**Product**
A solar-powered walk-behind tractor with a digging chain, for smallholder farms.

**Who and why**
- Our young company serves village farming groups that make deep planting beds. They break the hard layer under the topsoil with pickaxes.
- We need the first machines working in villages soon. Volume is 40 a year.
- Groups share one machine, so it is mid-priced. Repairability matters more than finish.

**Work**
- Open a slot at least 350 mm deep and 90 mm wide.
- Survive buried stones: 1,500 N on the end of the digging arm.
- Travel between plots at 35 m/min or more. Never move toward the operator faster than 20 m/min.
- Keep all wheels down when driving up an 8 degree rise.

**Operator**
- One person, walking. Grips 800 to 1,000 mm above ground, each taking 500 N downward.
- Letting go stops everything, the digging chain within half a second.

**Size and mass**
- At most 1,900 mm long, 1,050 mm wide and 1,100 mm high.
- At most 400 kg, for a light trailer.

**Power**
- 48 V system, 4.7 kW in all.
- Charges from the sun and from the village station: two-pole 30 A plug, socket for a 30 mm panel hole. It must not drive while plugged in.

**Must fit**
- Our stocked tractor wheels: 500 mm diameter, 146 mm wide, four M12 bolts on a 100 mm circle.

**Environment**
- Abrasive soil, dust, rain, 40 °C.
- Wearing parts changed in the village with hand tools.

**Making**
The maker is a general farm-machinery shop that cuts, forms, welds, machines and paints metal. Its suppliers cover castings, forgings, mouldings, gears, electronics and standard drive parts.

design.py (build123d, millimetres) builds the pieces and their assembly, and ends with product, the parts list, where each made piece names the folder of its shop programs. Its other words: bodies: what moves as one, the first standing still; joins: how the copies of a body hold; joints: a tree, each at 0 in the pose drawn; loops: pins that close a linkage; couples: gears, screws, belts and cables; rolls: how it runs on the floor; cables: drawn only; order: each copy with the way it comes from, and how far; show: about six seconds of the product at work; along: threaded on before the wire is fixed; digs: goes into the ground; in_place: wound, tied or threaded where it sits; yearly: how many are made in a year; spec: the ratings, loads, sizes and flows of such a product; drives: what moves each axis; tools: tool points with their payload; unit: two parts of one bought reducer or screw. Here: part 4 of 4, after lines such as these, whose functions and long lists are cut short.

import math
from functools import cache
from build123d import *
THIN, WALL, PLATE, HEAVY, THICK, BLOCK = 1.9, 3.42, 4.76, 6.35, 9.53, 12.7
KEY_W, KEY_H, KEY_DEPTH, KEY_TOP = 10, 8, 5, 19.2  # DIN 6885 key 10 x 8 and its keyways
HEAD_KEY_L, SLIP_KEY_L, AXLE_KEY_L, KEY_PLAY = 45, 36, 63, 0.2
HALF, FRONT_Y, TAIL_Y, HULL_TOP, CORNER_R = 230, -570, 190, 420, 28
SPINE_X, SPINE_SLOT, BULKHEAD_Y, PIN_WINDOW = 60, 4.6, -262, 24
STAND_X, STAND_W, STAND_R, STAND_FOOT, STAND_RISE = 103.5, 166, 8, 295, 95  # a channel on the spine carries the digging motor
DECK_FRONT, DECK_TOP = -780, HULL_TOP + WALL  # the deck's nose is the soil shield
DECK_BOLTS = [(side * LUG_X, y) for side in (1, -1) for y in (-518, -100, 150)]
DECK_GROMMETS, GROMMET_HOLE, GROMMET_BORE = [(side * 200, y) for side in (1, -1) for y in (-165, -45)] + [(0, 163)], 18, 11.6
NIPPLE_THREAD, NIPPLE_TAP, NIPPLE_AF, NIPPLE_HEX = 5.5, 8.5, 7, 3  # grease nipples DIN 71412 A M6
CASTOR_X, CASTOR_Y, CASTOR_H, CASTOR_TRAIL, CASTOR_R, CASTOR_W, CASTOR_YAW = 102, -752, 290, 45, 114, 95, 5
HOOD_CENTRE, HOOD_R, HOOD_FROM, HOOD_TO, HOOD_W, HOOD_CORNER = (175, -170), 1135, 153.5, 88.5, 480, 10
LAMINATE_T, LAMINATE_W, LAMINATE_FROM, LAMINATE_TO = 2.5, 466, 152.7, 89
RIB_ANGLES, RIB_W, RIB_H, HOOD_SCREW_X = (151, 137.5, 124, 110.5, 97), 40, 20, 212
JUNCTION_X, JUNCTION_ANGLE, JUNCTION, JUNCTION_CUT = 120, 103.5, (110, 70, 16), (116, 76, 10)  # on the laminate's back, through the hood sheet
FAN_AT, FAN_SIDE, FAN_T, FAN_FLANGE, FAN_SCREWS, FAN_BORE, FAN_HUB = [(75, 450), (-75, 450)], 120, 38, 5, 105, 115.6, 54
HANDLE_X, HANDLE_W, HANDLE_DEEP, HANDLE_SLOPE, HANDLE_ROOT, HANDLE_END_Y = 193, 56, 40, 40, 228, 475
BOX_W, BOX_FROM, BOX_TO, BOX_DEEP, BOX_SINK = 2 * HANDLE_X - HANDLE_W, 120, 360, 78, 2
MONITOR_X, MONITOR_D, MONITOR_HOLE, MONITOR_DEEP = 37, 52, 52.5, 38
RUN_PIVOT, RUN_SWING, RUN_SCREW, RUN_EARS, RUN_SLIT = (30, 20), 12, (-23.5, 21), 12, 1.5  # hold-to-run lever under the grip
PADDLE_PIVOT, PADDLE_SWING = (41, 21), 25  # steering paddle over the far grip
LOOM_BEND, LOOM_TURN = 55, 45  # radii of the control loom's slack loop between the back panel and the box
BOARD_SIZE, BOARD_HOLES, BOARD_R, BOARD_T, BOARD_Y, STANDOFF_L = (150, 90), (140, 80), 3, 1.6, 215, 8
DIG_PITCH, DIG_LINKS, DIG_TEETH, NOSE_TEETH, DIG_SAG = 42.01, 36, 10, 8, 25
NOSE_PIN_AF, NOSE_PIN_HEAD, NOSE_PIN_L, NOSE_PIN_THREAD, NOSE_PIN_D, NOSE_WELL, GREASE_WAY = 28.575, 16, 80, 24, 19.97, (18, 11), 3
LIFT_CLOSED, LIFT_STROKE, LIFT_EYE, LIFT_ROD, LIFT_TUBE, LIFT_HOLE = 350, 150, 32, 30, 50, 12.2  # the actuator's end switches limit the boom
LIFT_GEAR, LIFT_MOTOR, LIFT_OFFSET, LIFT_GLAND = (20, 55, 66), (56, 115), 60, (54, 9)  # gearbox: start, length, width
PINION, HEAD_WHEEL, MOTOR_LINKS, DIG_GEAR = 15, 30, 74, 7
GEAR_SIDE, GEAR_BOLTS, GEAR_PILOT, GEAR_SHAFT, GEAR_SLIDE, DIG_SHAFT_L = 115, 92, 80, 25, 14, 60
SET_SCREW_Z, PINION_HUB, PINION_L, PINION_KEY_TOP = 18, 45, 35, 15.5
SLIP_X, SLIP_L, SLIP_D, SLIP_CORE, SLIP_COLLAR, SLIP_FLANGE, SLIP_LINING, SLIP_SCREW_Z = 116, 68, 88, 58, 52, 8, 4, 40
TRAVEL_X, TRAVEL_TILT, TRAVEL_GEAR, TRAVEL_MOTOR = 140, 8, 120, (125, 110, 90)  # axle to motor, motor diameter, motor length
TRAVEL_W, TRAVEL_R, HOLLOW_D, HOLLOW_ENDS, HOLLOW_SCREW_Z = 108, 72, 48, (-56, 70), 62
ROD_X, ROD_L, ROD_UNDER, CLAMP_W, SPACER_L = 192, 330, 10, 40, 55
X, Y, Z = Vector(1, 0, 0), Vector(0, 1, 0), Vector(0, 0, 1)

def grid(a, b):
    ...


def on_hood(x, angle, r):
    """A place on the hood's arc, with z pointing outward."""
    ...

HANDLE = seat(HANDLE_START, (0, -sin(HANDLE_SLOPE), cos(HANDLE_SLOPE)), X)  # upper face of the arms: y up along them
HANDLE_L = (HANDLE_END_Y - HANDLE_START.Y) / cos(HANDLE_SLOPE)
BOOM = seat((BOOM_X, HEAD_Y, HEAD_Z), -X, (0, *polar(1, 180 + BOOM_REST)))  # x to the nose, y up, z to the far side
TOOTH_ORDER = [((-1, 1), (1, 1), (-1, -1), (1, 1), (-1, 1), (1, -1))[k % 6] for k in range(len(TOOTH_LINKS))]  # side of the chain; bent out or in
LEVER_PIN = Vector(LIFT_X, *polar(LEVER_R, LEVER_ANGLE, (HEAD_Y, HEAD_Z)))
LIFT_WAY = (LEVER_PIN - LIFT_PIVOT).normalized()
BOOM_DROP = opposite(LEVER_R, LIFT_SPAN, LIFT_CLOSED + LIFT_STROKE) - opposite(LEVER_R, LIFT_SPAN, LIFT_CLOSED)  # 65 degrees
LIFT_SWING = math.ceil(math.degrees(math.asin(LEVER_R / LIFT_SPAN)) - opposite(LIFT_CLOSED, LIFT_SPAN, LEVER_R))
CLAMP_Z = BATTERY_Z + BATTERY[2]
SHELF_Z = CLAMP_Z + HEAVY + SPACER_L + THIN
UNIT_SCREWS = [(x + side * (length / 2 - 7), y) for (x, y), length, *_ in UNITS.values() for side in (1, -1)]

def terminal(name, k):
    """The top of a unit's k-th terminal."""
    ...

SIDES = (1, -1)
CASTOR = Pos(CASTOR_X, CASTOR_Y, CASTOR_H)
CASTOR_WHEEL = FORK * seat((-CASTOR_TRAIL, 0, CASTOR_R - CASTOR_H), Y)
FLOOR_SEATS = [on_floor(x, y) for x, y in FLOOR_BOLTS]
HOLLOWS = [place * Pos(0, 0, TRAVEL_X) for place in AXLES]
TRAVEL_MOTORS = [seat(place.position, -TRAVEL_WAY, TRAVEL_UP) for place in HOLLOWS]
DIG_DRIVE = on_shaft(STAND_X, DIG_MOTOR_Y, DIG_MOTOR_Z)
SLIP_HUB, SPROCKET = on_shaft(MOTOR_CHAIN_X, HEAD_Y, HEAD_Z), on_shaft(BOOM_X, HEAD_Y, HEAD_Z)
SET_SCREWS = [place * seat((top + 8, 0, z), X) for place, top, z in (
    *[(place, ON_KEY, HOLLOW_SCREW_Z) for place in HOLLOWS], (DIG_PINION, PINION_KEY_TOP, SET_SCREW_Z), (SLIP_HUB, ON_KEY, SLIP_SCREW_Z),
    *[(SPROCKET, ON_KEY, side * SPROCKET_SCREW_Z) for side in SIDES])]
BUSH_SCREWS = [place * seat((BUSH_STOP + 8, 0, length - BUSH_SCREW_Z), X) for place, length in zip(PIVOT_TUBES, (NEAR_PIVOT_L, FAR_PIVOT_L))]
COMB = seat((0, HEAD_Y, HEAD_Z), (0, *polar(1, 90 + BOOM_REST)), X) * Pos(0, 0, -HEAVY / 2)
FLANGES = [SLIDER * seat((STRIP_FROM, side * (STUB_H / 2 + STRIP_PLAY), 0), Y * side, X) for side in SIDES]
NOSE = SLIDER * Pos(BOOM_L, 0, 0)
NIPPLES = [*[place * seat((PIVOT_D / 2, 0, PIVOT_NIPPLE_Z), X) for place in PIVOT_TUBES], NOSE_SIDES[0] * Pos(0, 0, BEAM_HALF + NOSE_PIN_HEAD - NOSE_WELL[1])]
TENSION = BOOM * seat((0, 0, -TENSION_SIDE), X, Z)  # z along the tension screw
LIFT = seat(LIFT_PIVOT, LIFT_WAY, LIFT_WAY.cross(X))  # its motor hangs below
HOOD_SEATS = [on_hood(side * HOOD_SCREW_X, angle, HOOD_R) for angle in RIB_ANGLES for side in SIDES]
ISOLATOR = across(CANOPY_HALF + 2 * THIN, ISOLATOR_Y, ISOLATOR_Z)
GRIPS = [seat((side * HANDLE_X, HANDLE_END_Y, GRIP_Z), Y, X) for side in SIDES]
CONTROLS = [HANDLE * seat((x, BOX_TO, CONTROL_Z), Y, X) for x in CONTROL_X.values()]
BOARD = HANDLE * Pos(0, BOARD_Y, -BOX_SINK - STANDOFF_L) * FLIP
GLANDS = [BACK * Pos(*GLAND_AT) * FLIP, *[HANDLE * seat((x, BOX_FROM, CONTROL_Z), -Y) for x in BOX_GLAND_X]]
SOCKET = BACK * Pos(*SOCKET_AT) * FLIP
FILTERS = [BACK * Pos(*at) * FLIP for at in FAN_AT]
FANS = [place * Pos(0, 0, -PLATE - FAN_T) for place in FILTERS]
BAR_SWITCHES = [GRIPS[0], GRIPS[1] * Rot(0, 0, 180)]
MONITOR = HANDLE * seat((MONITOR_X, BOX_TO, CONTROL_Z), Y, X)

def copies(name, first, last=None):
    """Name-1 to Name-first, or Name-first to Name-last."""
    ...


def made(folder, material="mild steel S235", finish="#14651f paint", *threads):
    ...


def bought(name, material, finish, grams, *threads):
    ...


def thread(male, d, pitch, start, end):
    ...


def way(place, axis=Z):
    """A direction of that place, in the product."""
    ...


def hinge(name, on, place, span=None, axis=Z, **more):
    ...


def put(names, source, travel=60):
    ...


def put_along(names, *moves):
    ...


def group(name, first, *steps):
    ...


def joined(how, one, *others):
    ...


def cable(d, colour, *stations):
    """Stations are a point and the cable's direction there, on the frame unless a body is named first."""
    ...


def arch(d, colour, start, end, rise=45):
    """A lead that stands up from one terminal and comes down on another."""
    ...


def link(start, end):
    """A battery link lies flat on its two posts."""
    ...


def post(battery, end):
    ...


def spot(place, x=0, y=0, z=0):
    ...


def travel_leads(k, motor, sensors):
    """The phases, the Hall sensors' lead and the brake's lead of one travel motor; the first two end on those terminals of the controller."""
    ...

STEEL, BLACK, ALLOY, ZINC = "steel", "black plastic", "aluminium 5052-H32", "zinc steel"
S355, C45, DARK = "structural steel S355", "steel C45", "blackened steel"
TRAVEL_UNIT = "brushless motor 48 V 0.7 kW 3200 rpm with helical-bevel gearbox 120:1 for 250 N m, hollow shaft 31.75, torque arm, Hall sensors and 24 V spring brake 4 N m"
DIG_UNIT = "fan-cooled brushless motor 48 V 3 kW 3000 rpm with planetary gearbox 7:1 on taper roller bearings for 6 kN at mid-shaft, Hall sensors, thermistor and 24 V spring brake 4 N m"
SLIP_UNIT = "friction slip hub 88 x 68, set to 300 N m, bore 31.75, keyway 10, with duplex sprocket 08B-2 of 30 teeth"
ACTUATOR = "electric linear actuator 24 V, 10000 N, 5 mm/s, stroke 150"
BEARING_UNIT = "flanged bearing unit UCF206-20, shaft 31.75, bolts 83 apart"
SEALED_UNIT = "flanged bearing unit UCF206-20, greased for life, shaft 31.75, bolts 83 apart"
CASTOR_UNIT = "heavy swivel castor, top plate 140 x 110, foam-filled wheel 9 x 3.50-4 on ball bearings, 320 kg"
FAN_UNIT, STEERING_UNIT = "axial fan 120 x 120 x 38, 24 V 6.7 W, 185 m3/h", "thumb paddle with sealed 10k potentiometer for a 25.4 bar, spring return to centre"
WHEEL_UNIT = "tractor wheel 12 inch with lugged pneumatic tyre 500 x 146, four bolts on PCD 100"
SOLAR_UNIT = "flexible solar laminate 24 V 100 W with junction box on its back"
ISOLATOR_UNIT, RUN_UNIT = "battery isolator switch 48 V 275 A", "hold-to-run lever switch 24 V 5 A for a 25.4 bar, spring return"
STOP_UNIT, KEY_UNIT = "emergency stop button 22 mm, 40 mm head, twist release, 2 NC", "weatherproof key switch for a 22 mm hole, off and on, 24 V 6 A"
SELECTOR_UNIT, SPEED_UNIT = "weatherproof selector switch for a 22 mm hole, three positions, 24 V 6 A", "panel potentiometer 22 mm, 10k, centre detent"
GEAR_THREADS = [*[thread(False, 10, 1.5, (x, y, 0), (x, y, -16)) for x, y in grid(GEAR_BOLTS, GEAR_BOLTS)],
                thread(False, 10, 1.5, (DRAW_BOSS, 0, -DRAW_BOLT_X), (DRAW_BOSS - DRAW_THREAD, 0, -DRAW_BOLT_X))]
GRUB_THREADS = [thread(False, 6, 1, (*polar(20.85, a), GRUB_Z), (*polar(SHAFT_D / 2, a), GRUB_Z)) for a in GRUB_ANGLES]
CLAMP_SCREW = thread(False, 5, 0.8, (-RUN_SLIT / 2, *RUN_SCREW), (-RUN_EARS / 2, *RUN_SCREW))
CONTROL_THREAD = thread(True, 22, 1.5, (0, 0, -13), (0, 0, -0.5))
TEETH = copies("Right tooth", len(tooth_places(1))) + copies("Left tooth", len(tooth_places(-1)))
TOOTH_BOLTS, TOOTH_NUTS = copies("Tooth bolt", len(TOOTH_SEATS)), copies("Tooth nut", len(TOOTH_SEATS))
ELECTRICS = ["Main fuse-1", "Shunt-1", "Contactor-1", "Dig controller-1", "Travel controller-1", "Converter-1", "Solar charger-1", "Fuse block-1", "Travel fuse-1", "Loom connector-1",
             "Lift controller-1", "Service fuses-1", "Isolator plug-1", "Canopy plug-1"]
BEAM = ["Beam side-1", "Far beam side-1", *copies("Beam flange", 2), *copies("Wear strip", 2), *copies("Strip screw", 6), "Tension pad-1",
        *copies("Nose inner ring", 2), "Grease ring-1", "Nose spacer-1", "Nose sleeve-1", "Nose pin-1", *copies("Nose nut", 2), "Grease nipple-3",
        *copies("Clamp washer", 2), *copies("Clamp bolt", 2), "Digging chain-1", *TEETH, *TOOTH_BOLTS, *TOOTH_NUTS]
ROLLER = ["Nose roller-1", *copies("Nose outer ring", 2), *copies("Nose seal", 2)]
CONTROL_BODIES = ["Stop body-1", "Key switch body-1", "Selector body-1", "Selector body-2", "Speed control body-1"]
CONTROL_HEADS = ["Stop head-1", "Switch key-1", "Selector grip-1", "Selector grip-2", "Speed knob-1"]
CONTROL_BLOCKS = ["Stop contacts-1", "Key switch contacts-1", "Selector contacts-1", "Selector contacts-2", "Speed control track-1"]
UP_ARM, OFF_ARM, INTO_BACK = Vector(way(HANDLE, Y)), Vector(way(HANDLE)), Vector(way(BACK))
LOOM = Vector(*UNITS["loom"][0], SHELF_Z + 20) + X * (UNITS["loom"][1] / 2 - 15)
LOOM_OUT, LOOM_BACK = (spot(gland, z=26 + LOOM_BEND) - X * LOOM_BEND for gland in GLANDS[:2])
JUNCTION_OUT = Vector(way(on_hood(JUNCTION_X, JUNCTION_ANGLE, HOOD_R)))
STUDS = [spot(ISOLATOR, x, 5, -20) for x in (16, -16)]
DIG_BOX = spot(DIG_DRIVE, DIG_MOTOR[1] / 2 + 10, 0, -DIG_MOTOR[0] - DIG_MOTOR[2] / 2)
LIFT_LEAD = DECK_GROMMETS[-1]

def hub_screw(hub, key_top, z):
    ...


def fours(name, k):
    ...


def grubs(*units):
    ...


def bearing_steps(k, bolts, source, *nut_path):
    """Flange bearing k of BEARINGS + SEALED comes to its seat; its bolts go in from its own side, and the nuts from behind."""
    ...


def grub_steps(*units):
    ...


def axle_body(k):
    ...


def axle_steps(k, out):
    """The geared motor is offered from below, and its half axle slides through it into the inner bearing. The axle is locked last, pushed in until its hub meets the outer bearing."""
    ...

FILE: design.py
def wheel_steps(k, out):
    return [put(f"Hub cap-{k}", out, 20), put([f"Wheel disc-{k}", f"Rim-{k}", f"Tyre-{k}"], out, 150), put(fours("Wheel bolt", k), out, 30)]


def handle_steps(k, out):
    """A welded handle is laid against the control box's side."""
    return [group(f"handle {k}", f"Handle arm-{k}", put(f"Handle foot-{k}", INTO_BACK, 30), put(f"Handle cap-{k}", Y, 30), put(f"Grip tube-{k}", Y, 30)),
            put(f"@handle {k}", out, 30), put_along(copies("Box screw", 2 * k - 1, 2 * k), out * -20, OFF_ARM * -80), put_along(copies("Box nut", 2 * k - 1, 2 * k), out * 15, OFF_ARM * -40)]


def fan_steps(k):
    nuts = [put(name, way(FILTERS[k - 1], Vector(*corner).normalized()), 15) for name, corner in zip(fours("Fan nut", k), grid(1, 1))]
    return [put([f"Fan frame-{k}", f"Fan rotor-{k}"], INTO_BACK, 30), put(f"Fan filter-{k}", -INTO_BACK, 20), *nuts, put(fours("Fan screw", k), -INTO_BACK, 30)]


def tooth_steps():
    """Each tooth is offered to its plate on the chain, and takes two nuts and two bolts."""
    links = [k for hand in SIDES for k, (side, out) in enumerate(TOOTH_ORDER) if side * out == hand]
    return [step for name, k in zip(TEETH, links) for out in [-X * TOOTH_ORDER[k][0]]
            for step in (put(name, out, 12), put(TOOTH_NUTS[2 * k:2 * k + 2], -out, 55), put(TOOTH_BOLTS[2 * k:2 * k + 2], out, 40))]


product = {
    "name": "Solar walk-behind tractor with digging chain",
    "yearly": 40,
    "pieces": {
        "Floor": made("floor"), "Spine": made("spine", S355), "Far spine": made("far_spine", S355), "Motor stand": made("motor_stand"), "Bulkhead": made("bulkhead"), "Tail wall": made("tail_wall"),
        "Near skin": made("near_skin"), "Far skin": made("far_skin"), "Cross tube": made("cross_tube"), "Lift lug": made("lift_lug", S355),
        "Deck lug": made("deck_lug", S355), "Floor lug": made("deck_lug", S355), "Castor arm": made("castor_arm"), "Castor brace": made("castor_brace"),
        "Deck": made("deck"), "Battery pan": made("battery_pan"),
        "Chain guard": made("chain_guard"), "Battery clamp": made("battery_clamp", S355, ZINC), "Shelf": made("shelf", ALLOY, "aluminium"),
        "Battery mat": made("battery_mat", "rubber EPDM", "black rubber"), "Soil curtain": made("soil_curtain", "rubber EPDM", "black rubber"),
        "Lid gasket": made("lid_gasket", "foam", "black foam"), "Battery pad": made("battery_pad", "foam", "black foam"),
        "Axle": made("axle", C45, STEEL), "Headshaft": made("headshaft", C45, STEEL),
        "Hub sleeve": made("hub_sleeve", S355, "#8c1c14 paint"), "Hub flange": made("hub_flange", S355, "#8c1c14 paint"),
        "Digging sprocket": made("digging_sprocket", C45, DARK), "Trunnion": made("trunnion", C45, ZINC),
        "Near pivot": made("near_pivot", S355), "Far pivot": made("far_pivot", S355), "Root cheek": made("root_cheek", S355),
        "Lift lever": made("lift_lever", S355), "Root comb": made("root_comb", S355), "Stub": made("stub", S355), "Tension lug": made("tension_lug", S355, "#14651f paint", thread(False, 12, 1.75, (0, 0, 0), (0, 0, BLOCK))), "Tension pad": made("tension_pad", S355),
        "Beam side": made("beam_side", S355), "Far beam side": made("far_beam_side", S355), "Beam flange": made("beam_flange", S355),
        "Wear strip": made("wear_strip", "wear steel 450 HB", DARK), "Nose roller": made("nose_roller", "alloy steel 42CrMo4", DARK),
        "Nose spacer": made("nose_spacer", C45, DARK), "Nose sleeve": made("nose_sleeve", C45, DARK), "Grease ring": made("grease_ring", finish=STEEL),
        "Nose pin": made("nose_pin", C45, ZINC, thread(True, 20, 1.5, (0, 0, -NOSE_PIN_L), (0, 0, NOSE_PIN_THREAD - NOSE_PIN_L))), "Lift pin": made("lift_pin", "alloy steel 42CrMo4", ZINC),
        "Right tooth": made("right_tooth", "wear steel 450 HB", DARK), "Left tooth": made("left_tooth", "wear steel 450 HB", DARK),
        "Surround": made("surround"), "Skirt shim": made("skirt_shim", ALLOY, "aluminium"), "Rib": made("rib"), "Back panel": made("back_panel", S355), "Hood sheet": made("hood_sheet", ALLOY, "aluminium"),
        "Near panel": made("near_panel", ALLOY, "#8a3a12 paint"), "Far panel": made("far_panel", ALLOY, "#8a3a12 paint"),
        "Handle foot": made("handle_foot", S355, "#1c9a3a paint"), "Handle arm": made("handle_arm", finish="#1c9a3a paint"),
        "Handle cap": made("handle_cap", S355, "#1c9a3a paint"), "Grip tube": made("grip_tube", S355, "#1c9a3a paint"),
        "Control box": made("control_box", ALLOY, "#1a7099 paint"), "Box lid": made("box_lid", ALLOY, "#1a7099 paint"),
        "Control board": made("control_board", "FR4", "green"),

        "Castor plate": bought(CASTOR_UNIT, STEEL, ZINC, 1200), "Castor fork": bought(CASTOR_UNIT, STEEL, ZINC, 1500),
        "Castor rim": bought(CASTOR_UNIT, STEEL, ZINC, 900), "Castor tyre": bought(CASTOR_UNIT, "rubber", "black rubber", 2600),
        "Wheel disc": bought(WHEEL_UNIT, STEEL, "#8c1c14 paint", 1800), "Rim": bought(WHEEL_UNIT, STEEL, "#b4b8bc paint", 3900), "Tyre": bought(WHEEL_UNIT, "rubber", "black rubber", 6200),
        "Bearing housing": bought(BEARING_UNIT, "cast iron", "green paint", 790), "Bearing outer ring": bought(BEARING_UNIT, "bearing steel 100Cr6 with rubber seals", "bright steel", 170),
        "Bearing inner ring": bought(BEARING_UNIT, "bearing steel 100Cr6", "bright steel", 140, *GRUB_THREADS),
        "Sealed housing": bought(SEALED_UNIT, "cast iron", "green paint", 790), "Sealed outer ring": bought(SEALED_UNIT, "bearing steel 100Cr6 with rubber seals", "bright steel", 170),
        "Sealed inner ring": bought(SEALED_UNIT, "bearing steel 100Cr6", "bright steel", 140, *GRUB_THREADS),
        "Travel gearbox": bought(TRAVEL_UNIT, "aluminium", "dark grey paint", 5600), "Travel output": bought(TRAVEL_UNIT, STEEL, STEEL, 2300, hub_screw(HOLLOW_D, KEY_TOP, HOLLOW_SCREW_Z)),
        "Travel stator": bought(TRAVEL_UNIT, "aluminium", "black paint", 2500), "Travel rotor": bought(TRAVEL_UNIT, STEEL, STEEL, 1300), "Travel brake": bought(TRAVEL_UNIT, STEEL, ZINC, 900),
        "Dig gearbox": bought(DIG_UNIT, STEEL, "dark grey paint", 3700, *GEAR_THREADS), "Dig output": bought(DIG_UNIT, STEEL, STEEL, 1800),
        "Dig stator": bought(DIG_UNIT, "aluminium", "black paint", 6500), "Dig rotor": bought(DIG_UNIT, STEEL, STEEL, 3200),
        "Dig brake": bought(DIG_UNIT, STEEL, ZINC, 900), "Dig cowl": bought(DIG_UNIT, STEEL, "black paint", 600),
        "Actuator housing": bought(ACTUATOR, "aluminium and zinc", "aluminium", 1901), "Actuator motor": bought(ACTUATOR, STEEL, "black paint", 1190),
        "Actuator rod": bought(ACTUATOR, "stainless steel", "chrome", 1134),
        "Pinion": bought("duplex sprocket 08B-2, 15 teeth, bore 25, keyway 8", C45, STEEL, 410, hub_screw(PINION_HUB, PINION_KEY_TOP, SET_SCREW_Z)),
        "Slip hub": bought(SLIP_UNIT, STEEL, DARK, 1750, hub_screw(SLIP_COLLAR, KEY_TOP, SLIP_SCREW_Z)), "Head sprocket": bought(SLIP_UNIT, C45, STEEL, 1200),
        "Motor chain": bought(f"roller chain 08B-2, duplex, {MOTOR_LINKS} pitches", STEEL, "grey steel", 1280),
        "Digging chain": bought(f"trencher roller chain, 1.654 inch pitch, {DIG_LINKS} pitches, with tooth plates", STEEL, DARK, 4200),
        "Axle key": bought(f"parallel key DIN6885 A 10 x 8 x {AXLE_KEY_L}, steel C45", C45, STEEL, 38), "Head key": bought(f"parallel key DIN6885 A 10 x 8 x {HEAD_KEY_L}, steel C45", C45, STEEL, 27),
        "Slip key": bought(f"parallel key DIN6885 B 10 x 8 x {SLIP_KEY_L}, steel C45", C45, STEEL, 23),
        "Pivot bush": bought("flanged bronze bush with graphite plugs 50 x 60 x 40, flange 75 x 5, with a 6.6 hole 2.5 deep for its set screw", "bronze", "bronze", 340),
        "Pivot shim": bought("shim ring 50 x 62 x 1, steel, DIN 988", "steel strip, cold rolled", STEEL, 8.3),
        "Nose inner ring": {"bought": "BEARING 6204"}, "Nose outer ring": {"bought": "BEARING 6204"},
        "Nose seal": bought("rotary shaft seal 28 x 47 x 7, type AS, nbr", "rubber", "black rubber", 15),
        "Face seal": bought("axial face seal with flinger for a 50 shaft, 70 x 5.5, nbr", "rubber", "black rubber", 20),
        "Grease nipple": bought("grease nipple M6, DIN 71412 A, straight", ZINC, ZINC, 3.1, thread(True, 6, 1, (0, 0, -NIPPLE_THREAD), (0, 0, 0))),
        "Lift clip": {"bought": "DIN6799 10"}, "Root dowel": {"bought": "ISO2338 10x60"},
        "End washer": bought("wide washer ISO 7093, 13 x 37 x 3", STEEL, ZINC, 22), "Curtain washer": bought("wide washer ISO 7093, 6.4 x 18 x 1.6", STEEL, ZINC, 3),
        "Hub cap": bought("ribbed rubber plug for a 41 mm bore", "rubber", "#8c1c14 rubber", 9),
        "Standoff": bought(f"blind self-clinching standoff M3, {STANDOFF_L} long", STEEL, ZINC, 0.6, thread(False, 3, 0.5, (0, 0, STANDOFF_L), (0, 0, 2))),

        "Battery": bought("sealed lead battery 12 V 80 Ah AGM, group 24", "lead in polypropylene", "#3a3d40 plastic", 23500),
        "Main fuse": bought("bolt-down fuse 58 V 125 A in its holder", "PA6", BLACK, 160), "Shunt": bought("current shunt 150 A 75 mV on its base", "brass", "brass", 220),
        "Travel fuse": bought("bolt-down fuse 58 V 50 A in its holder", "PA6", BLACK, 150), "Loom connector": bought("sealed keyed plug and socket, 25 ways of 7.5 A, on a base", "PA6", BLACK, 150),
        "Isolator plug": bought("keyed two-pole power plug and socket 150 A, on a base", "PA6", "grey plastic", 190), "Canopy plug": bought("sealed keyed plug and socket, 8 ways of 35 A, on a base", "PA6", BLACK, 120),
        "Contactor": bought("sealed DC contactor 48 V 150 A, coil 24 V 8 W, with precharge resistor", "PA6", BLACK, 480),
        "Dig controller": bought("brushless motor controller 48 V, 80 A, 160 A peak, IP65", "aluminium", "aluminium", 1600),
        "Travel controller": bought("two-channel brushless motor controller 48 V, 2 x 25 A, IP65", "aluminium", "aluminium", 1150),
        "Lift controller": bought("reversing DC motor controller, 48 V in, 24 V 10 A out, with current limit and enable input, IP65", "aluminium", "aluminium", 260),
        "Converter": bought("DC converter 48 V to 24 V 10 A, IP67", "aluminium", "aluminium", 420),
        "Solar charger": bought("step-up MPPT charge controller for 48 V lead, 300 W", "aluminium", "#2a5ca0 paint", 650),
        "Fuse block": bought("blade fuse block 58 V, three ways: solar 5 A, socket 30 A, monitor 1 A", "PA6", BLACK, 140),
        "Service fuses": bought("blade fuse block 58 V, two separate ways: converter 10 A, lift 10 A", "PA6", BLACK, 100),
        "Fan frame": bought(FAN_UNIT, "PBT-GF30", BLACK, 180), "Fan rotor": bought(FAN_UNIT, "PBT-GF30", "dark grey plastic", 124),
        "Fan filter": bought("finger guard with washable dust mat for a 120 mm fan", "ABS", BLACK, 60),
        "Battery monitor": bought("battery monitor 48 V for a 75 mV shunt, 52 mm, IP65, with low-charge buzzer", "PA6", BLACK, 80, thread(True, MONITOR_D, 1.5, (0, 0, -20), (0, 0, 0))),
        "Monitor nut": bought("ring nut M52 x 1.5 for a panel meter", "PA6", BLACK, 8, thread(False, MONITOR_D, 1.5, (0, 0, 0), (0, 0, 8))),
        "Solar laminate": bought(SOLAR_UNIT, "silicon cells in ETFE", "#343c56 plastic", 1900), "Junction box": bought(SOLAR_UNIT, "PA6", BLACK, 90),
        "Isolator": bought(ISOLATOR_UNIT, "PA6", BLACK, 480), "Isolator handle": bought(ISOLATOR_UNIT, "PA6", "#b01818 plastic", 70),
        "Charging socket": bought("two-pole charging socket 58 V 30 A with cap, M30, with a 24 V 6 A contact that its plug opens", "PA6", BLACK, 70, thread(True, 30, 1.5, (0, 0, -12), (0, 0, 0))),
        "Socket nut": bought("panel nut M30 x 1.5", "PA6", BLACK, 4, thread(False, 30, 1.5, (0, 0, 0), (0, 0, 6))),
        "Gland": bought("dome-nut cable gland M20 x 1.5 for 6 to 12 mm cable, PA6, IP68", "PA6", BLACK, 10, thread(True, 20, 1.5, (0, 0, -12), (0, 0, 0))),
        "Gland nut": bought("gland lock nut M20 x 1.5", "PA6", BLACK, 2, thread(False, 20, 1.5, (0, 0, 0), (0, 0, 6))),
        "Deck grommet": bought("rubber cable grommet for an 18 mm hole in 3.5 mm sheet, bore 11.6", "rubber", "black rubber", 3),
        "Grip": bought("rubber hand grip for a 25.4 bar", "rubber", "black rubber", 55),
        "Run switch": bought(RUN_UNIT, "zinc alloy", "black paint", 110, CLAMP_SCREW), "Run lever": bought(RUN_UNIT, "aluminium", "aluminium", 30),
        "Steering switch": bought(STEERING_UNIT, "zinc alloy", "black paint", 120, CLAMP_SCREW), "Steering paddle": bought(STEERING_UNIT, "aluminium", "aluminium", 20),
        "Stop body": bought(STOP_UNIT, "PA6", BLACK, 14, CONTROL_THREAD), "Stop head": bought(STOP_UNIT, "PA6", "red plastic", 14), "Stop contacts": bought(STOP_UNIT, "PA6", "grey plastic", 28),
        "Key switch body": bought(KEY_UNIT, "PA6", BLACK, 12, CONTROL_THREAD), "Switch key": bought(KEY_UNIT, "zinc alloy", "chrome", 24), "Key switch contacts": bought(KEY_UNIT, "PA6", "grey plastic", 20),
        "Selector body": bought(SELECTOR_UNIT, "PA6", BLACK, 12, CONTROL_THREAD), "Selector grip": bought(SELECTOR_UNIT, "PA6", BLACK, 6), "Selector contacts": bought(SELECTOR_UNIT, "PA6", "grey plastic", 28),
        "Speed control body": bought(SPEED_UNIT, "PA6", BLACK, 12, CONTROL_THREAD), "Speed knob": bought(SPEED_UNIT, "PA6", BLACK, 8), "Speed control track": bought(SPEED_UNIT, "PA6", "grey plastic", 24),
        "Control nut": bought("panel nut M22 x 1.5", "PA6", "grey plastic", 4, thread(False, 22, 1.5, (0, 0, 0), (0, 0, 6))),
        "Shelf spacer": bought(f"spacer sleeve 8.4 x 16 x {SPACER_L}", STEEL, ZINC, 62), "Tie rod": {"bought": f"ROD M8x{ROD_L}"},

        **{name: {"bought": size} for size, names in {
            "ISO4017 M8x12": ["Floor bolt"], "ISO4017 M8x16": ["Deck bolt"], "ISO4017 M8x20": ["Tooth bolt"], "ISO4017 M10x20": ["Motor bolt", "Clamp bolt"],
            "ISO4017 M10x25": ["Castor bolt", "Handle bolt"], "ISO4017 M10x35": ["Axle bearing bolt", "Draw bolt"], "ISO4017 M10x45": ["Head bearing bolt"],
            "ISO4017 M12x20": ["Wheel bolt", "End bolt"], "ISO4017 M12x55": ["Torque arm bolt"], "ISO4017 M12x100": ["Tension screw"],
            "ISO4026 M6x8": ["Set screw", "Bush screw"], "ISO4026 M6x6": ["Grub screw"], "ISO10642 M6x16": ["Strip screw"], "ISO7045 M3x6": ["Board screw"], "ISO7380 M4x25": ["Fan screw"],
            "ISO7380 M5x10": ["Unit screw", "Lid screw"], "ISO7380 M5x12": ["Hood screw", "Run switch screw"], "ISO7380 M5x20": ["Isolator screw"],
            "ISO7380 M6x10": ["Guard screw", "Panel screw"], "ISO7380 M6x12": ["Curtain screw", "Skirt screw"], "ISO7380 M6x16": ["Box screw"],
            "ISO10511 M4": ["Fan nut"], "ISO7040 M5": ["Isolator nut"], "ISO7040 M6": ["Box nut"], "ISO7040 M8": ["Tooth nut", "Shelf nut"],
            "ISO7040 M10": ["Castor nut", "Bearing nut", "Handle nut"], "ISO7040 M12": ["Torque arm nut"],
            "ISO4032 M8": ["Rod nut"], "ISO4032 M10": ["Draw nut"], "ISO4032 M12": ["Tension nut"], "ISO4035 M20x1.5": ["Nose nut"], "ISO7089 M10": ["Motor washer", "Clamp washer"],
            "CLINCH M5": ["Shelf clinch nut", "Rib clinch nut", "Lid clinch nut"], "CLINCH M6": ["Panel clinch nut", "Skirt clinch nut", "Curtain clinch nut", "Guard clinch nut"],
        }.items() for name in names},
    },
    "bodies": {
        "frame": ["Spine-1"],
        "near axle": axle_body(1), "far axle": axle_body(2), "near rotor": ["Travel rotor-1"], "far rotor": ["Travel rotor-2"],
        "headshaft": ["Headshaft-1", "Head key-1", "Slip key-1", "Slip hub-1", "Head sprocket-1", "Digging sprocket-1", *copies("Face seal", 2), *copies("Set screw", 4, 6),
                      "Bearing inner ring-3", "Sealed inner ring-3", *grubs(3, 6)],
        "dig output": ["Dig output-1", "Pinion-1", "Set screw-3"], "dig rotor": ["Dig rotor-1"],
        "boom": ["Near pivot-1", "Far pivot-1", *copies("Pivot bush", 2), *copies("Bush screw", 2), *copies("Root cheek", 2), *copies("Lift lever", 2), "Root comb-1", "Stub-1", *copies("Root dowel", 2),
                 *copies("Grease nipple", 2), "Tension lug-1", "Tension screw-1", "Tension nut-1", "Lift pin-2", "Lift clip-2", *BEAM],
        "nose roller": ROLLER,
        "actuator": ["Actuator housing-1", "Actuator motor-1"], "lift": ["Actuator rod-1"],
        "castor swivel": ["Castor fork-1"], "castor wheel": ["Castor rim-1", "Castor tyre-1"],
        "isolator": ["Isolator handle-1"], "run lever": ["Run lever-1"], "steering": ["Steering paddle-1"], "near fan": ["Fan rotor-1"], "far fan": ["Fan rotor-2"],
        **dict(zip(("stop", "key", "chain selector", "boom selector", "speed"), ([head] for head in CONTROL_HEADS))),
    },
    "joins": [
        # MIG fillets; the thin pan and ribs are stitched
        *joined("weld", "Spine-1", "Bulkhead-1", "Tail wall-1", "Cross tube-1", "Near skin-1", "Motor stand-1"), *joined("weld", "Far spine-1", "Bulkhead-1", "Tail wall-1", "Cross tube-1"),
        *joined("weld", "Near skin-1", "Far skin-1", "Tail wall-1", "Motor stand-1", "Castor arm-1", "Castor brace-1", *copies("Deck lug", 3), *copies("Floor lug", 4)),
        *joined("weld", "Far skin-1", "Bulkhead-1", "Tail wall-1", "Cross tube-1", *copies("Deck lug", 4, 6), *copies("Floor lug", 5, 7)), *joined("weld", "Castor arm-1", "Castor brace-1"),
        *joined("weld", "Cross tube-1", *copies("Lift lug", 2)), *joined("weld", "Deck-1", "Battery pan-1"),
        *joined("weld", "Near pivot-1", "Root cheek-1", *copies("Lift lever", 2)), *joined("weld", "Far pivot-1", "Root cheek-2"),
        *joined("weld", "Root comb-1", "Near pivot-1", "Root cheek-1", *copies("Lift lever", 2)), *joined("press", "Stub-1", *copies("Root dowel", 2)),
        *joined("weld", "Stub-1", *copies("Root cheek", 2)), *joined("weld", "Root cheek-1", "Tension lug-1"), *joined("weld", "Beam side-1", "Tension pad-1"),
        *[join for k in (1, 2) for join in (
            *joined("weld", f"Beam flange-{k}", "Beam side-1", "Far beam side-1"), *joined("weld", f"Hub sleeve-{k}", f"Hub flange-{k}"),
            *joined("weld", f"Surround-{k}", "Back panel-1", *copies("Rib", len(RIB_ANGLES))),
            *joined("weld", f"Handle arm-{k}", f"Handle foot-{k}", f"Handle cap-{k}"), *joined("weld", f"Handle cap-{k}", f"Grip tube-{k}"),
            *joined("press", f"Grip tube-{k}", f"Grip-{k}"), *joined("press", "Nose roller-1", f"Nose outer ring-{k}", f"Nose seal-{k}"), *joined("press", "Digging sprocket-1", f"Face seal-{k}"),
            *joined("press", f"Rim-{k}", f"Wheel disc-{k}"),  # the wheel's maker presses the disc in and welds it
            *joined("press", f"Hub sleeve-{k}", f"Hub cap-{k}"), *joined("snap", f"Lift pin-{k}", f"Lift clip-{k}"),
            *joined("press", f"Surround-{k}", *copies("Panel clinch nut", 7 * k - 6, 7 * k)))],
        *joined("snap", "Deck-1", *copies("Deck grommet", len(DECK_GROMMETS))),
        # Clinch nuts and standoffs hold by the sheet that flows into their undercut, not by an interference; the undercut is left out
        *joined("press", "Shelf-1", *copies("Shelf clinch nut", len(UNIT_SCREWS))), *joined("press", "Control box-1", *copies("Lid clinch nut", 4), *copies("Standoff", 4)),
        *[join for k in range(1, len(RIB_ANGLES) + 1) for join in joined("press", f"Rib-{k}", *copies("Rib clinch nut", 2 * k - 1, 2 * k))],
        *joined("press", "Near skin-1", *copies("Skirt clinch nut", 5)), *joined("press", "Far skin-1", *copies("Skirt clinch nut", 6, 10)),
        *joined("press", "Bulkhead-1", *copies("Curtain clinch nut", 4)), *joined("press", "Deck-1", *copies("Guard clinch nut", 2)),
        *joined("glue", "Box lid-1", "Lid gasket-1"), *joined("glue", "Battery-1", *copies("Battery pad", 2)), *joined("glue", "Battery-4", *copies("Battery pad", 3, 4)),  # self-adhesive foam; a battery is only clamped, and lifts out with its pads
        *joined("glue", "Hood sheet-1", "Solar laminate-1"), *joined("clamp", "Grip tube-1", "Run switch-1"), *joined("clamp", "Grip tube-2", "Steering switch-1"),
    ],
    "joints": [
        hinge("near axle", "frame", HOLLOWS[0]), hinge("far axle", "frame", HOLLOWS[1], axis=-Z),
        hinge("near rotor", "frame", TRAVEL_MOTORS[0]), hinge("far rotor", "frame", TRAVEL_MOTORS[1]),
        hinge("headshaft", "frame", SLIP_HUB), hinge("dig output", "frame", DIG_DRIVE), hinge("dig rotor", "frame", DIG_DRIVE),
        hinge("near fan", "frame", FANS[0]), hinge("far fan", "frame", FANS[1]),
        hinge("boom", "frame", BOOM, [0, BOOM_DROP], -Z), hinge("nose roller", "boom", NOSE, axis=-Z),
        hinge("actuator", "frame", LIFT, [0, LIFT_SWING], Y),
        {"name": "lift", "type": "slide", "on": "actuator", "moves": "lift", "at": tuple(LEVER_PIN), "axis": tuple(LIFT_WAY), "range": [0, LIFT_STROKE]},
        hinge("castor swivel", "frame", CASTOR), hinge("castor wheel", "castor swivel", CASTOR_WHEEL),
        hinge("isolator", "frame", ISOLATOR, [0, 90]), hinge("run lever", "frame", GRIPS[0] * Pos(0, *RUN_PIVOT), [0, RUN_SWING], X, holds_by="hand"),
        hinge("steering", "frame", BAR_SWITCHES[1] * Pos(0, *PADDLE_PIVOT), [-PADDLE_SWING, PADDLE_SWING], Y, holds_by="hand"),
        {"name": "stop", "type": "slide", "on": "frame", "moves": "stop", "at": tuple(CONTROLS[0].position), "axis": way(CONTROLS[0], -Z), "range": [0, 5]},
        hinge("key", "frame", CONTROLS[1], [-90, 0]), hinge("chain selector", "frame", CONTROLS[2], [-45, 45]),
        hinge("boom selector", "frame", CONTROLS[3], [-45, 45]), hinge("speed", "frame", CONTROLS[4], [-135, 135]),
    ],
    "loops": [{"between": ["lift", "boom"], "at": tuple(LEVER_PIN), "axis": tuple(X)}],

    "couples": [
        {"follows": "near rotor", "drive": "near axle", "ratio": TRAVEL_GEAR, "between": ["Travel rotor-1", "Travel output-1"], "unit": True},
        {"follows": "far rotor", "drive": "far axle", "ratio": -TRAVEL_GEAR, "between": ["Travel rotor-2", "Travel output-2"], "unit": True},
        {"follows": "dig output", "drive": "headshaft", "between": ["Pinion-1", "Head sprocket-1"], "belt": "Motor chain-1"},
        {"follows": "dig rotor", "drive": "dig output", "ratio": DIG_GEAR, "between": ["Dig rotor-1", "Dig output-1"], "unit": True},
        {"follows": "nose roller", "drive": "headshaft", "between": ["Nose roller-1", "Digging sprocket-1"], "belt": "Digging chain-1"},
    ],
    "drives": [
        # 2.09 N m x 120 x 0.9 and 42 m/min. The controller limits each wheel to 240 N m: both together can't lift the castor on a rise of 10 degrees.
        # In reverse, toward the operator, it limits them to 18 m/min.
        *[{"joint": joint, "by": [f"Travel stator-{k}", f"Travel rotor-{k}"], "rated": 225, "peak": 240, "speed": 160, "brake": True} for k, joint in ((1, "near axle"), (2, "far axle"))],
        # 9.55 N m x 14 x 0.93; the chain runs at 1.5 m/s, and the brake stops it in 0.3 s. The hub slips at 300 N m.
        {"joint": "headshaft", "by": ["Dig stator-1", "Dig rotor-1"], "rated": 124, "peak": 248, "speed": 1285, "brake": True},
        {"joint": "lift", "by": ["Actuator housing-1", "Actuator rod-1"], "rated": 10000, "peak": 10000, "speed": 5, "brake": True},  # 1180 to 1400 N m at the boom; no brake, but a screw that locks itself
    ],
    "tools": [{"on": "Nose pin-1", "at": tuple(NOSE.position), "payload_kg": 50}],  # the soil's push on the nose
    "rolls": {"along": tuple(Y), "wheels": [["near axle", "Tyre-1"], ["far axle", "Tyre-2"], ["castor wheel", "Castor tyre-1"]]},
    "digs": BEAM + ROLLER + ["Stub-1"],
    # Rails. 48 V, 110 A (125 A fuse): four batteries in series, fuse, isolator, contactor, dig controller, and back through the shunt; 25 mm2, up to each smaller fuse.
    # Behind the contactor: 48 V, 38 A (50 A fuse, 10 mm2) to the travel controller, and 48 V, 4 A (10 A fuse) to the lift controller.
    # Behind the isolator: 48 V, 2 A (10 A fuse) to the converter, whose 24 V, 4 A (5 A fuse on the board) feed the control board; 5 V, 0.1 A on the board.
    # On the battery's side of the isolator, each with its own fuse in the fuse block: the laminate (4 A, through the solar charger), the charging socket (30 A) and the
    # battery monitor. So the pack charges with the isolator off, and nothing behind the isolator is live then.
    # The pack floats: no pole lies on the frame. Studs and posts have ring lugs under rubber boots, which are left out
    # Dig motor: dig controller, three 16 mm2 phases and a lead for Hall sensors and thermistor. Travel motors: one channel of the travel controller each, 3 x 4 mm2,
    # and a lead for Hall sensors. Actuator: lift controller, 24 V, 7.5 A.
    # Through the loom connector and the control loom, from the board: travel brakes (Q1), dig brake (Q2), contactor coil, both fans (they run while the key is on),
    # and the enable, speed and direction signals of the three controllers; to the monitor: the pack's voltage and the shunt's sense pair.
    # Key, the charging socket's contact, the stop button's first contact and the hold-to-run lever lie in series and feed the contactor, which feeds all four motors.
    # The stop button's second contact follows them, and feeds the three brakes and the controllers' enable inputs.
    # The side panel parts from the shelf at the isolator plug, the canopy at the canopy plug and the loom connector.
    "cables": [
        link(post(0, 1), post(1, -1)), link(post(1, 1), post(3, 1)), link(post(3, -1), post(2, 1)),
        arch(10, "red", post(2, -1), terminal("fuse", 0), 48), arch(10, "black", post(0, -1), terminal("shunt", 2), 48),
        arch(10, "red", terminal("fuse", 1), terminal("isolator plug", 0), 70), arch(10, "red", terminal("isolator plug", 1), terminal("contactor", 3), 60),
        *[cable(10, "red", (STUDS[k], Z), (STUDS[k] + Z * 90, Z), ((175 - 10 * k, -335 - 20 * k, SHELF_Z + 90 - 5 * k), (-0.7, 1, 0)), (terminal("isolator plug", 1 - k), -Z)) for k in (0, 1)],
        arch(10, "red", terminal("contactor", 0), terminal("dig", 6), 60), arch(10, "black", terminal("shunt", 0), terminal("dig", 5)),
        arch(10, "red", terminal("contactor", 0), terminal("travel fuse", 0)), arch(7, "red", terminal("travel fuse", 1), terminal("travel", 3)),
        arch(7, "black", terminal("dig", 5), terminal("travel", 2)),
        *[cable(9, colour, (DIG_BOX + X * 14 * (k - 1), Z), ((terminal("dig", k).X - 10, -335, SHELF_Z + 90), (0.1, 1, 0.45)), (terminal("dig", k), -Z)) for k, colour in enumerate(("yellow", "green", "blue"))],
        cable(5, "grey", (DIG_BOX + X * 25 - Z * 5, X), (DIG_BOX + Vector(70, 45, 55), (0.2, 1, 1)), ((55, -320, SHELF_Z + 85), (0.2, 1, 0.4)), (terminal("dig", 3), -Z)),
        cable(4, "grey", (DIG_BOX - X * 25 - Z * 5, -X), (DIG_BOX + Vector(-55, 45, 55), (0.2, 1, 1)), ((-50, -290, SHELF_Z + 115), (0.1, 1, 0.2)), ((-40, 0, SHELF_Z + 115), Y), (terminal("loom", 7), -Z)),
        *travel_leads(0, 6, 5), *travel_leads(1, 0, 1),
        cable(5, "black", ("actuator", spot(LIFT, -LIFT_GLAND[0], 0, LIFT_GLAND[1]), -LIFT_WAY), ((0, 100, 325), Y), ((*LIFT_LEAD, HULL_TOP - 14), Z), ((*LIFT_LEAD, DECK_TOP + 35), Z),
              ((0, 149, CLAMP_Z), Z - Y * 0.1), ((30, 125, SHELF_Z + 80), X * 2 + Z - Y), (terminal("lift", 0), -Z)),
        arch(4, "red", terminal("travel fuse", 0), terminal("service", 0)), arch(4, "red", terminal("service", 1), terminal("lift", 2), 75), arch(4, "black", terminal("travel", 2), terminal("lift", 3)),
        arch(4, "red", terminal("contactor", 3), terminal("service", 3)), arch(4, "red", terminal("service", 2), terminal("converter", 0), 60), arch(4, "black", terminal("converter", 1), terminal("travel", 2)),
        arch(10, "red", terminal("fuse", 1), terminal("block", 0), 85), arch(4, "red", terminal("charger", 0), terminal("block", 1)), arch(4, "black", terminal("charger", 1), terminal("travel", 2)),
        *[cable(5, colour, (spot(on_hood(JUNCTION_X + x, JUNCTION_ANGLE, HOOD_R - LAMINATE_T - JUNCTION[2])), -JUNCTION_OUT), ((-20, -20 + x, SHELF_Z + 140), Y * 0.5 - X), (terminal("canopy plug", k), -Z))
          for k, x, colour in ((4, -15, "red"), (5, 15, "black"))],
        arch(5, "red", terminal("canopy plug", 4), terminal("charger", 2)), arch(5, "black", terminal("canopy plug", 5), terminal("charger", 3)),
        *[cable(d, colour, (spot(SOCKET, x, y, -12), INTO_BACK), ((terminal("canopy plug", k).X + 8, 85, SHELF_Z + 80), (-0.3, -1, 0.1)), (terminal("canopy plug", k), -Z))
          for k, d, x, y, colour in ((0, 6, -6, 3, "red"), (1, 6, 6, 3, "black"), (2, 4, 0, -7, "grey"))],
        arch(6, "red", terminal("canopy plug", 0), terminal("block", 2), 70), arch(6, "black", terminal("canopy plug", 1), terminal("travel", 2), 60),
        *[cable(3, colour, (spot(place, x, FAN_SIDE / 2, 2), way(place, Y)), (terminal("canopy plug", 3), -Z)) for place in FANS for x, colour in ((2, "red"), (-2, "black"))],
        arch(4, "grey", terminal("canopy plug", 2), terminal("loom", 1), 30), arch(4, "grey", terminal("canopy plug", 3), terminal("loom", 2), 30),
        arch(3, "red", terminal("block", 3), terminal("loom", 3), 65), arch(4, "grey", terminal("shunt", 1), terminal("loom", 6), 100),
        arch(3, "red", terminal("contactor", 1), terminal("loom", 4), 60), arch(3, "black", terminal("contactor", 2), terminal("loom", 5), 55),
        arch(5, "grey", terminal("dig", 4), terminal("loom", 8), 70), arch(5, "grey", terminal("travel", 4), terminal("loom", 9), 55), arch(5, "grey", terminal("lift", 1), terminal("loom", 12)),
        arch(4, "red", terminal("converter", 2), terminal("loom", 10), 60), arch(4, "black", terminal("converter", 3), terminal("loom", 11), 55),
        cable(11.5, "black", (LOOM, X), ((72, LOOM.Y, LOOM.Z), X), (spot(GLANDS[0], z=-12), way(GLANDS[0])), (spot(GLANDS[0], z=26), way(GLANDS[0])),
              (LOOM_OUT, -X), ((LOOM_OUT + LOOM_BACK) / 2 - X * LOOM_TURN, LOOM_BACK - LOOM_OUT), (LOOM_BACK, X),
              (spot(GLANDS[1], z=26), UP_ARM), (spot(GLANDS[1], z=-12), UP_ARM), (spot(BOARD, 62, 0, 16), -X)),
        cable(5, "grey", (spot(GLANDS[1], z=-12), UP_ARM), (spot(BOARD, 60, 45, 40), -X), (spot(BOARD, -10, 39, 38), -X), (spot(BOARD, -30, 37, 9), OFF_ARM)),
        cable(4, "grey", (spot(GLANDS[1], z=-12), UP_ARM), (spot(HANDLE, 70, 250, -55), UP_ARM - X), (spot(MONITOR, z=-MONITOR_DEEP), UP_ARM)),
        *[cable(7, "black", (spot(place, -12, 24, 20), -X * side), (spot(HANDLE, side * (HANDLE_X - 20), HANDLE_L - 60, -95), -UP_ARM), (spot(HANDLE, side * (HANDLE_X - 20), BOX_FROM + 20, -100), -UP_ARM),
                (spot(HANDLE, side * 110, BOX_FROM - 65, -85), OFF_ARM * 0.6 - X * side), (spot(gland, z=26), UP_ARM), (spot(gland, z=-12), UP_ARM), (spot(BOARD, side * 55, 36, 14), UP_ARM + OFF_ARM))
          for place, gland, side in zip(BAR_SWITCHES, GLANDS[2:], SIDES)],
        *[cable(4, "grey", (spot(place, z=-47), -UP_ARM), (spot(BOARD, 55 - 27 * k, -40, 8), -UP_ARM)) for k, place in enumerate(CONTROLS)],
    ],
    # Screws that end in a tapped hole or a clinch nut, and all set screws, go in with medium thread-locker. The rod nuts and the nose nuts are jammed in pairs.
    "order": [
        {"put": ["Spine-1"]}, put("Motor stand-1", X), put("Bulkhead-1", -X), put("Far spine-1", Y), put("Cross tube-1", -X, 310), put("Tail wall-1", Y),
        put(copies("Lift lug", 2), -Y), put("Far skin-1", -X), put("Near skin-1", -Y, 800),
        put(copies("Deck lug", len(DECK_BOLTS)), Z, 20), put(copies("Floor lug", 4), -X, 20), put(copies("Floor lug", 5, 7), X, 20), put("Castor arm-1", -Y), put("Castor brace-1", Z, 130),
        put(copies("Skirt clinch nut", 5), -X, 10), put(copies("Skirt clinch nut", 6, 10), X, 10), put(copies("Curtain clinch nut", 4), Y, 10),
        *bearing_steps(4, fours("Axle bearing bolt", 3), [Z * -200]), *bearing_steps(5, fours("Axle bearing bolt", 4), [Z * -200]), *axle_steps(1, X), *axle_steps(2, -X),
        group("boom root", "Stub-1", put(copies("Root dowel", 2), X, 60), put("Root cheek-1", X, 30), put("Root cheek-2", -X, 30), put("Near pivot-1", X, 30), put("Far pivot-1", -X, 30),
              put("Lift lever-2", X, 120), put("Lift lever-1", X, 90), put("Root comb-1", way(COMB, Y), 20), put("Tension lug-1", X, 20), put("Pivot bush-1", X, 45), put("Pivot bush-2", -X, 45), put(copies("Bush screw", 2), way(BUSH_SCREWS[0]), 15),
              put(copies("Grease nipple", 2), way(NIPPLES[0]), 15), group("tensioner", "Tension screw-1", put("Tension nut-1", way(TENSION, -Z), 80)), put("@tensioner", way(TENSION), 60),
              group("sprocket", "Digging sprocket-1", put("Face seal-1", X, 15), put("Face seal-2", -X, 15)), put("@sprocket", Y, 130)),
        put("@boom root", -Z, 260), put(copies("Pivot shim", 2), -Z, 260), put_along("Trunnion-1", X * 45, Z * -200), put("Trunnion-2", -X),
        *bearing_steps(6, fours("Head bearing bolt", 2), [X * 20, Z * -200]), put(["Slip hub-1", "Head sprocket-1"], -Z, 200),
        group("headshaft", "Headshaft-1", put("Head key-1", Z, 20)), put("@headshaft", -X, 480), put_along("Slip key-1", X * (SLIP_KEY_L + 2), Z * 300),
        *bearing_steps(3, fours("Head bearing bolt", 1), [X * -60]), *grub_steps(3, 6), put(copies("Set screw", 4, 6), Z, 20),
        group("roller", "Nose roller-1", put(["Nose inner ring-1", "Nose outer ring-1"], X, 30), put("Grease ring-1", -X, 30), put(["Nose inner ring-2", "Nose outer ring-2"], -X, 30),
              put("Nose spacer-1", X, 15), put("Nose seal-1", X, 15), put("Nose seal-2", -X, 15)),
        group("beam", "Beam side-1", put(copies("Beam flange", 2), -X, 20), put("Far beam side-1", -X, 20), put("Tension pad-1", X, 20),
              *[step for k, place in enumerate(FLANGES, 1) for step in (put(f"Wear strip-{k}", way(place), 20), put(copies("Strip screw", 3 * k - 2, 3 * k), way(place), 20))],
              put("@roller", way(TENSION), 100), put("Nose sleeve-1", -X, 20), put("Nose pin-1", X, 85), put("Nose nut-1", -X, 30), put("Nose nut-2", -X, 25), put("Grease nipple-3", X, 20)),
        put("@beam", way(TENSION), 220), put(copies("Clamp washer", 2), X, 10), put(copies("Clamp bolt", 2), X, 30),
        {"put": ["Digging chain-1"], "in_place": "wound"}, *tooth_steps(),
        group("actuator", ["Actuator housing-1", "Actuator motor-1", "Actuator rod-1"], put("Soil curtain-1", LIFT_WAY, 130)), put("@actuator", LIFT_WAY.cross(X), 200),
        put_along("Lift pin-1", X * -100, Z * 200), put_along("Lift pin-2", X * -55, Z * 200), put(copies("Lift clip", 2), Z, 20), put(copies("Curtain washer", 4), -Y, 10), put(copies("Curtain screw", 4), -Y, 15),
        put(["Castor plate-1", "Castor fork-1", "Castor rim-1", "Castor tyre-1"], -Z, 30), put(copies("Castor nut", 2), X, 40), put(copies("Castor nut", 3, 4), -X, 40), put(copies("Castor bolt", 4), Z, 30),
        *wheel_steps(1, X), *wheel_steps(2, -X),
        group("deck", "Deck-1", put("Battery pan-1", Z), put(copies("Guard clinch nut", 2), -Z, 10), put(copies("Deck grommet", len(DECK_GROMMETS)), Z, 15), put(copies("Tie rod", 4), Z, 30), put(copies("Rod nut", 4), -Z, 20), put(copies("Rod nut", 5, 8), Z, ROD_L)),
        put("@deck", Z, 220), put(copies("Deck bolt", len(DECK_BOLTS)), Z, 25),
        put_along([f"Dig {part}-1" for part in ("gearbox", "stator", "rotor", "brake", "cowl", "output")], X * (SPINE_X - STAND_X - DIG_SHAFT_L - 2), Z * 300),
        put(copies("Motor washer", 4), X, 30), put(copies("Motor bolt", 4), X, 30), put_along("Draw nut-1", X * -30, Z * 100), put("Draw bolt-1", Z, 40), put("Pinion-1", X, 45), put("Set screw-3", way(SET_SCREWS[2]), 20),
        {"put": ["Motor chain-1"], "in_place": "wound"}, put("Chain guard-1", Z, 200), put(copies("Guard screw", 2), Z, 20),
        put("Floor-1", -Z, 90), *[put(f"Floor bolt-{k}", way(place, -Z), 20) for k, place in enumerate(FLOOR_SEATS, 1)],
        put("Battery mat-1", Z), put(copies("Battery", 2, 3), Z, 300),
        group("front battery", "Battery-1", put("Battery pad-1", -X, 20), put("Battery pad-2", Y, 20)), put("@front battery", Z, 300),
        group("rear battery", "Battery-4", put("Battery pad-3", X, 20), put("Battery pad-4", -Y, 20)), put("@rear battery", Z, 300),
        put(copies("Battery clamp", 2), Z, 100), put(copies("Shelf spacer", 4), Z, 90),
        group("shelf", "Shelf-1", put(copies("Shelf clinch nut", len(UNIT_SCREWS)), -Z, 10), put(ELECTRICS, Z, 30), put(copies("Unit screw", len(UNIT_SCREWS)), Z, 70)),
        put("@shelf", Z), put(copies("Shelf nut", 4), Z, 25),
        *[group(f"rib {k}", f"Rib-{k}", put(copies("Rib clinch nut", 2 * k - 1, 2 * k), way(HOOD_SEATS[2 * k - 1], -Z), 25)) for k in range(1, len(RIB_ANGLES) + 1)],
        group("handlebar", "Control box-1", put(copies("Standoff", 4), OFF_ARM, 15), put(copies("Lid clinch nut", 2), -X, 10), put(copies("Lid clinch nut", 3, 4), X, 10),
              *handle_steps(1, X), *handle_steps(2, -X), put(copies("Gland", 2, 4), -UP_ARM, 20), put(copies("Gland nut", 2, 4), UP_ARM, 15),
              put(CONTROL_BODIES + CONTROL_HEADS, UP_ARM, 20), put(copies("Control nut", 5), -UP_ARM, 15), put(CONTROL_BLOCKS, -UP_ARM, 15),
              put("Battery monitor-1", UP_ARM, 45), put("Monitor nut-1", -UP_ARM, 45), put("Control board-1", -OFF_ARM, 80), put(copies("Board screw", 4), -OFF_ARM, 15)),
        group("canopy", "Surround-1", put("Back panel-1", -X), put([f"@rib {k}" for k in range(1, len(RIB_ANGLES) + 1)], -X), put("Surround-2", -X),
              put(copies("Panel clinch nut", 7), -X, 10), put(copies("Panel clinch nut", 8, 14), X, 10), *fan_steps(1), *fan_steps(2),
              put(["Charging socket-1", "Gland-1"], -INTO_BACK, 20), put(["Socket nut-1", "Gland nut-1"], INTO_BACK, 20),
              put("@handlebar", -INTO_BACK, 60), put(copies("Handle bolt", 4), -INTO_BACK, 28), put(copies("Handle nut", 4), INTO_BACK, 25),
              put("Hood sheet-1", Z - Y * 0.6), put(["Solar laminate-1", "Junction box-1"], JUNCTION_OUT),
              *[put(copies("Hood screw", 2 * k - 1, 2 * k), way(HOOD_SEATS[2 * k - 1]), 20) for k in range(1, len(RIB_ANGLES) + 1)]),
        put("@canopy", Z, 500), put(copies("Skirt shim", 2), -Z, 35), put(copies("Skirt screw", 5), X, 15), put(copies("Skirt screw", 6, 10), -X, 15),
        put(["Run switch-1", "Run lever-1"], Y, 150), put("Run switch screw-1", X, 15),
        put(["Steering switch-1", "Steering paddle-1"], Y, 150), put("Run switch screw-2", -X, 15), put(copies("Grip", 2), Y, 120),
        group("lid", "Box lid-1", put("Lid gasket-1", OFF_ARM, 40)), put("@lid", -OFF_ARM, 30), put(copies("Lid screw", 2), X, 15), put(copies("Lid screw", 3, 4), -X, 15),
        group("near panel", "Near panel-1", put(["Isolator-1", "Isolator handle-1"], X, 35), put(copies("Isolator screw", 4), X, 55), put(copies("Isolator nut", 4), -X, 15)),
        put("@near panel", X, 35), put(copies("Panel screw", 7), X, 15), put("Far panel-1", -X, 20), put(copies("Panel screw", 8, 14), -X, 15),
    ],
    "show": [
        {"move": {"run lever": RUN_SWING, "chain selector": 45, "castor swivel": 90 - CASTOR_YAW, "headshaft": 360}, "seconds": 1},
        {"move": {"boom selector": 45, "lift": LIFT_STROKE, "headshaft": 1440}, "seconds": 2, "steady": True},
        {"move": {"boom selector": 0, "speed": -30, "roll": 520, "headshaft": 2520}, "seconds": 2, "steady": True},
        {"move": {"boom selector": -45, "speed": 0, "lift": 0, "headshaft": 3240}, "seconds": 1.5},
    ],
    "spec": {"grams": 300000, "volts": 48, "watts": 4700, "mates": [["Hub flange-1", "PCD 100"]],
             "loads": [{"on": "Nose pin-1", "newtons": 1500, "way": tuple(-Z)}, {"on": "Grip tube-1", "newtons": 500, "way": tuple(-Z)}]},
}
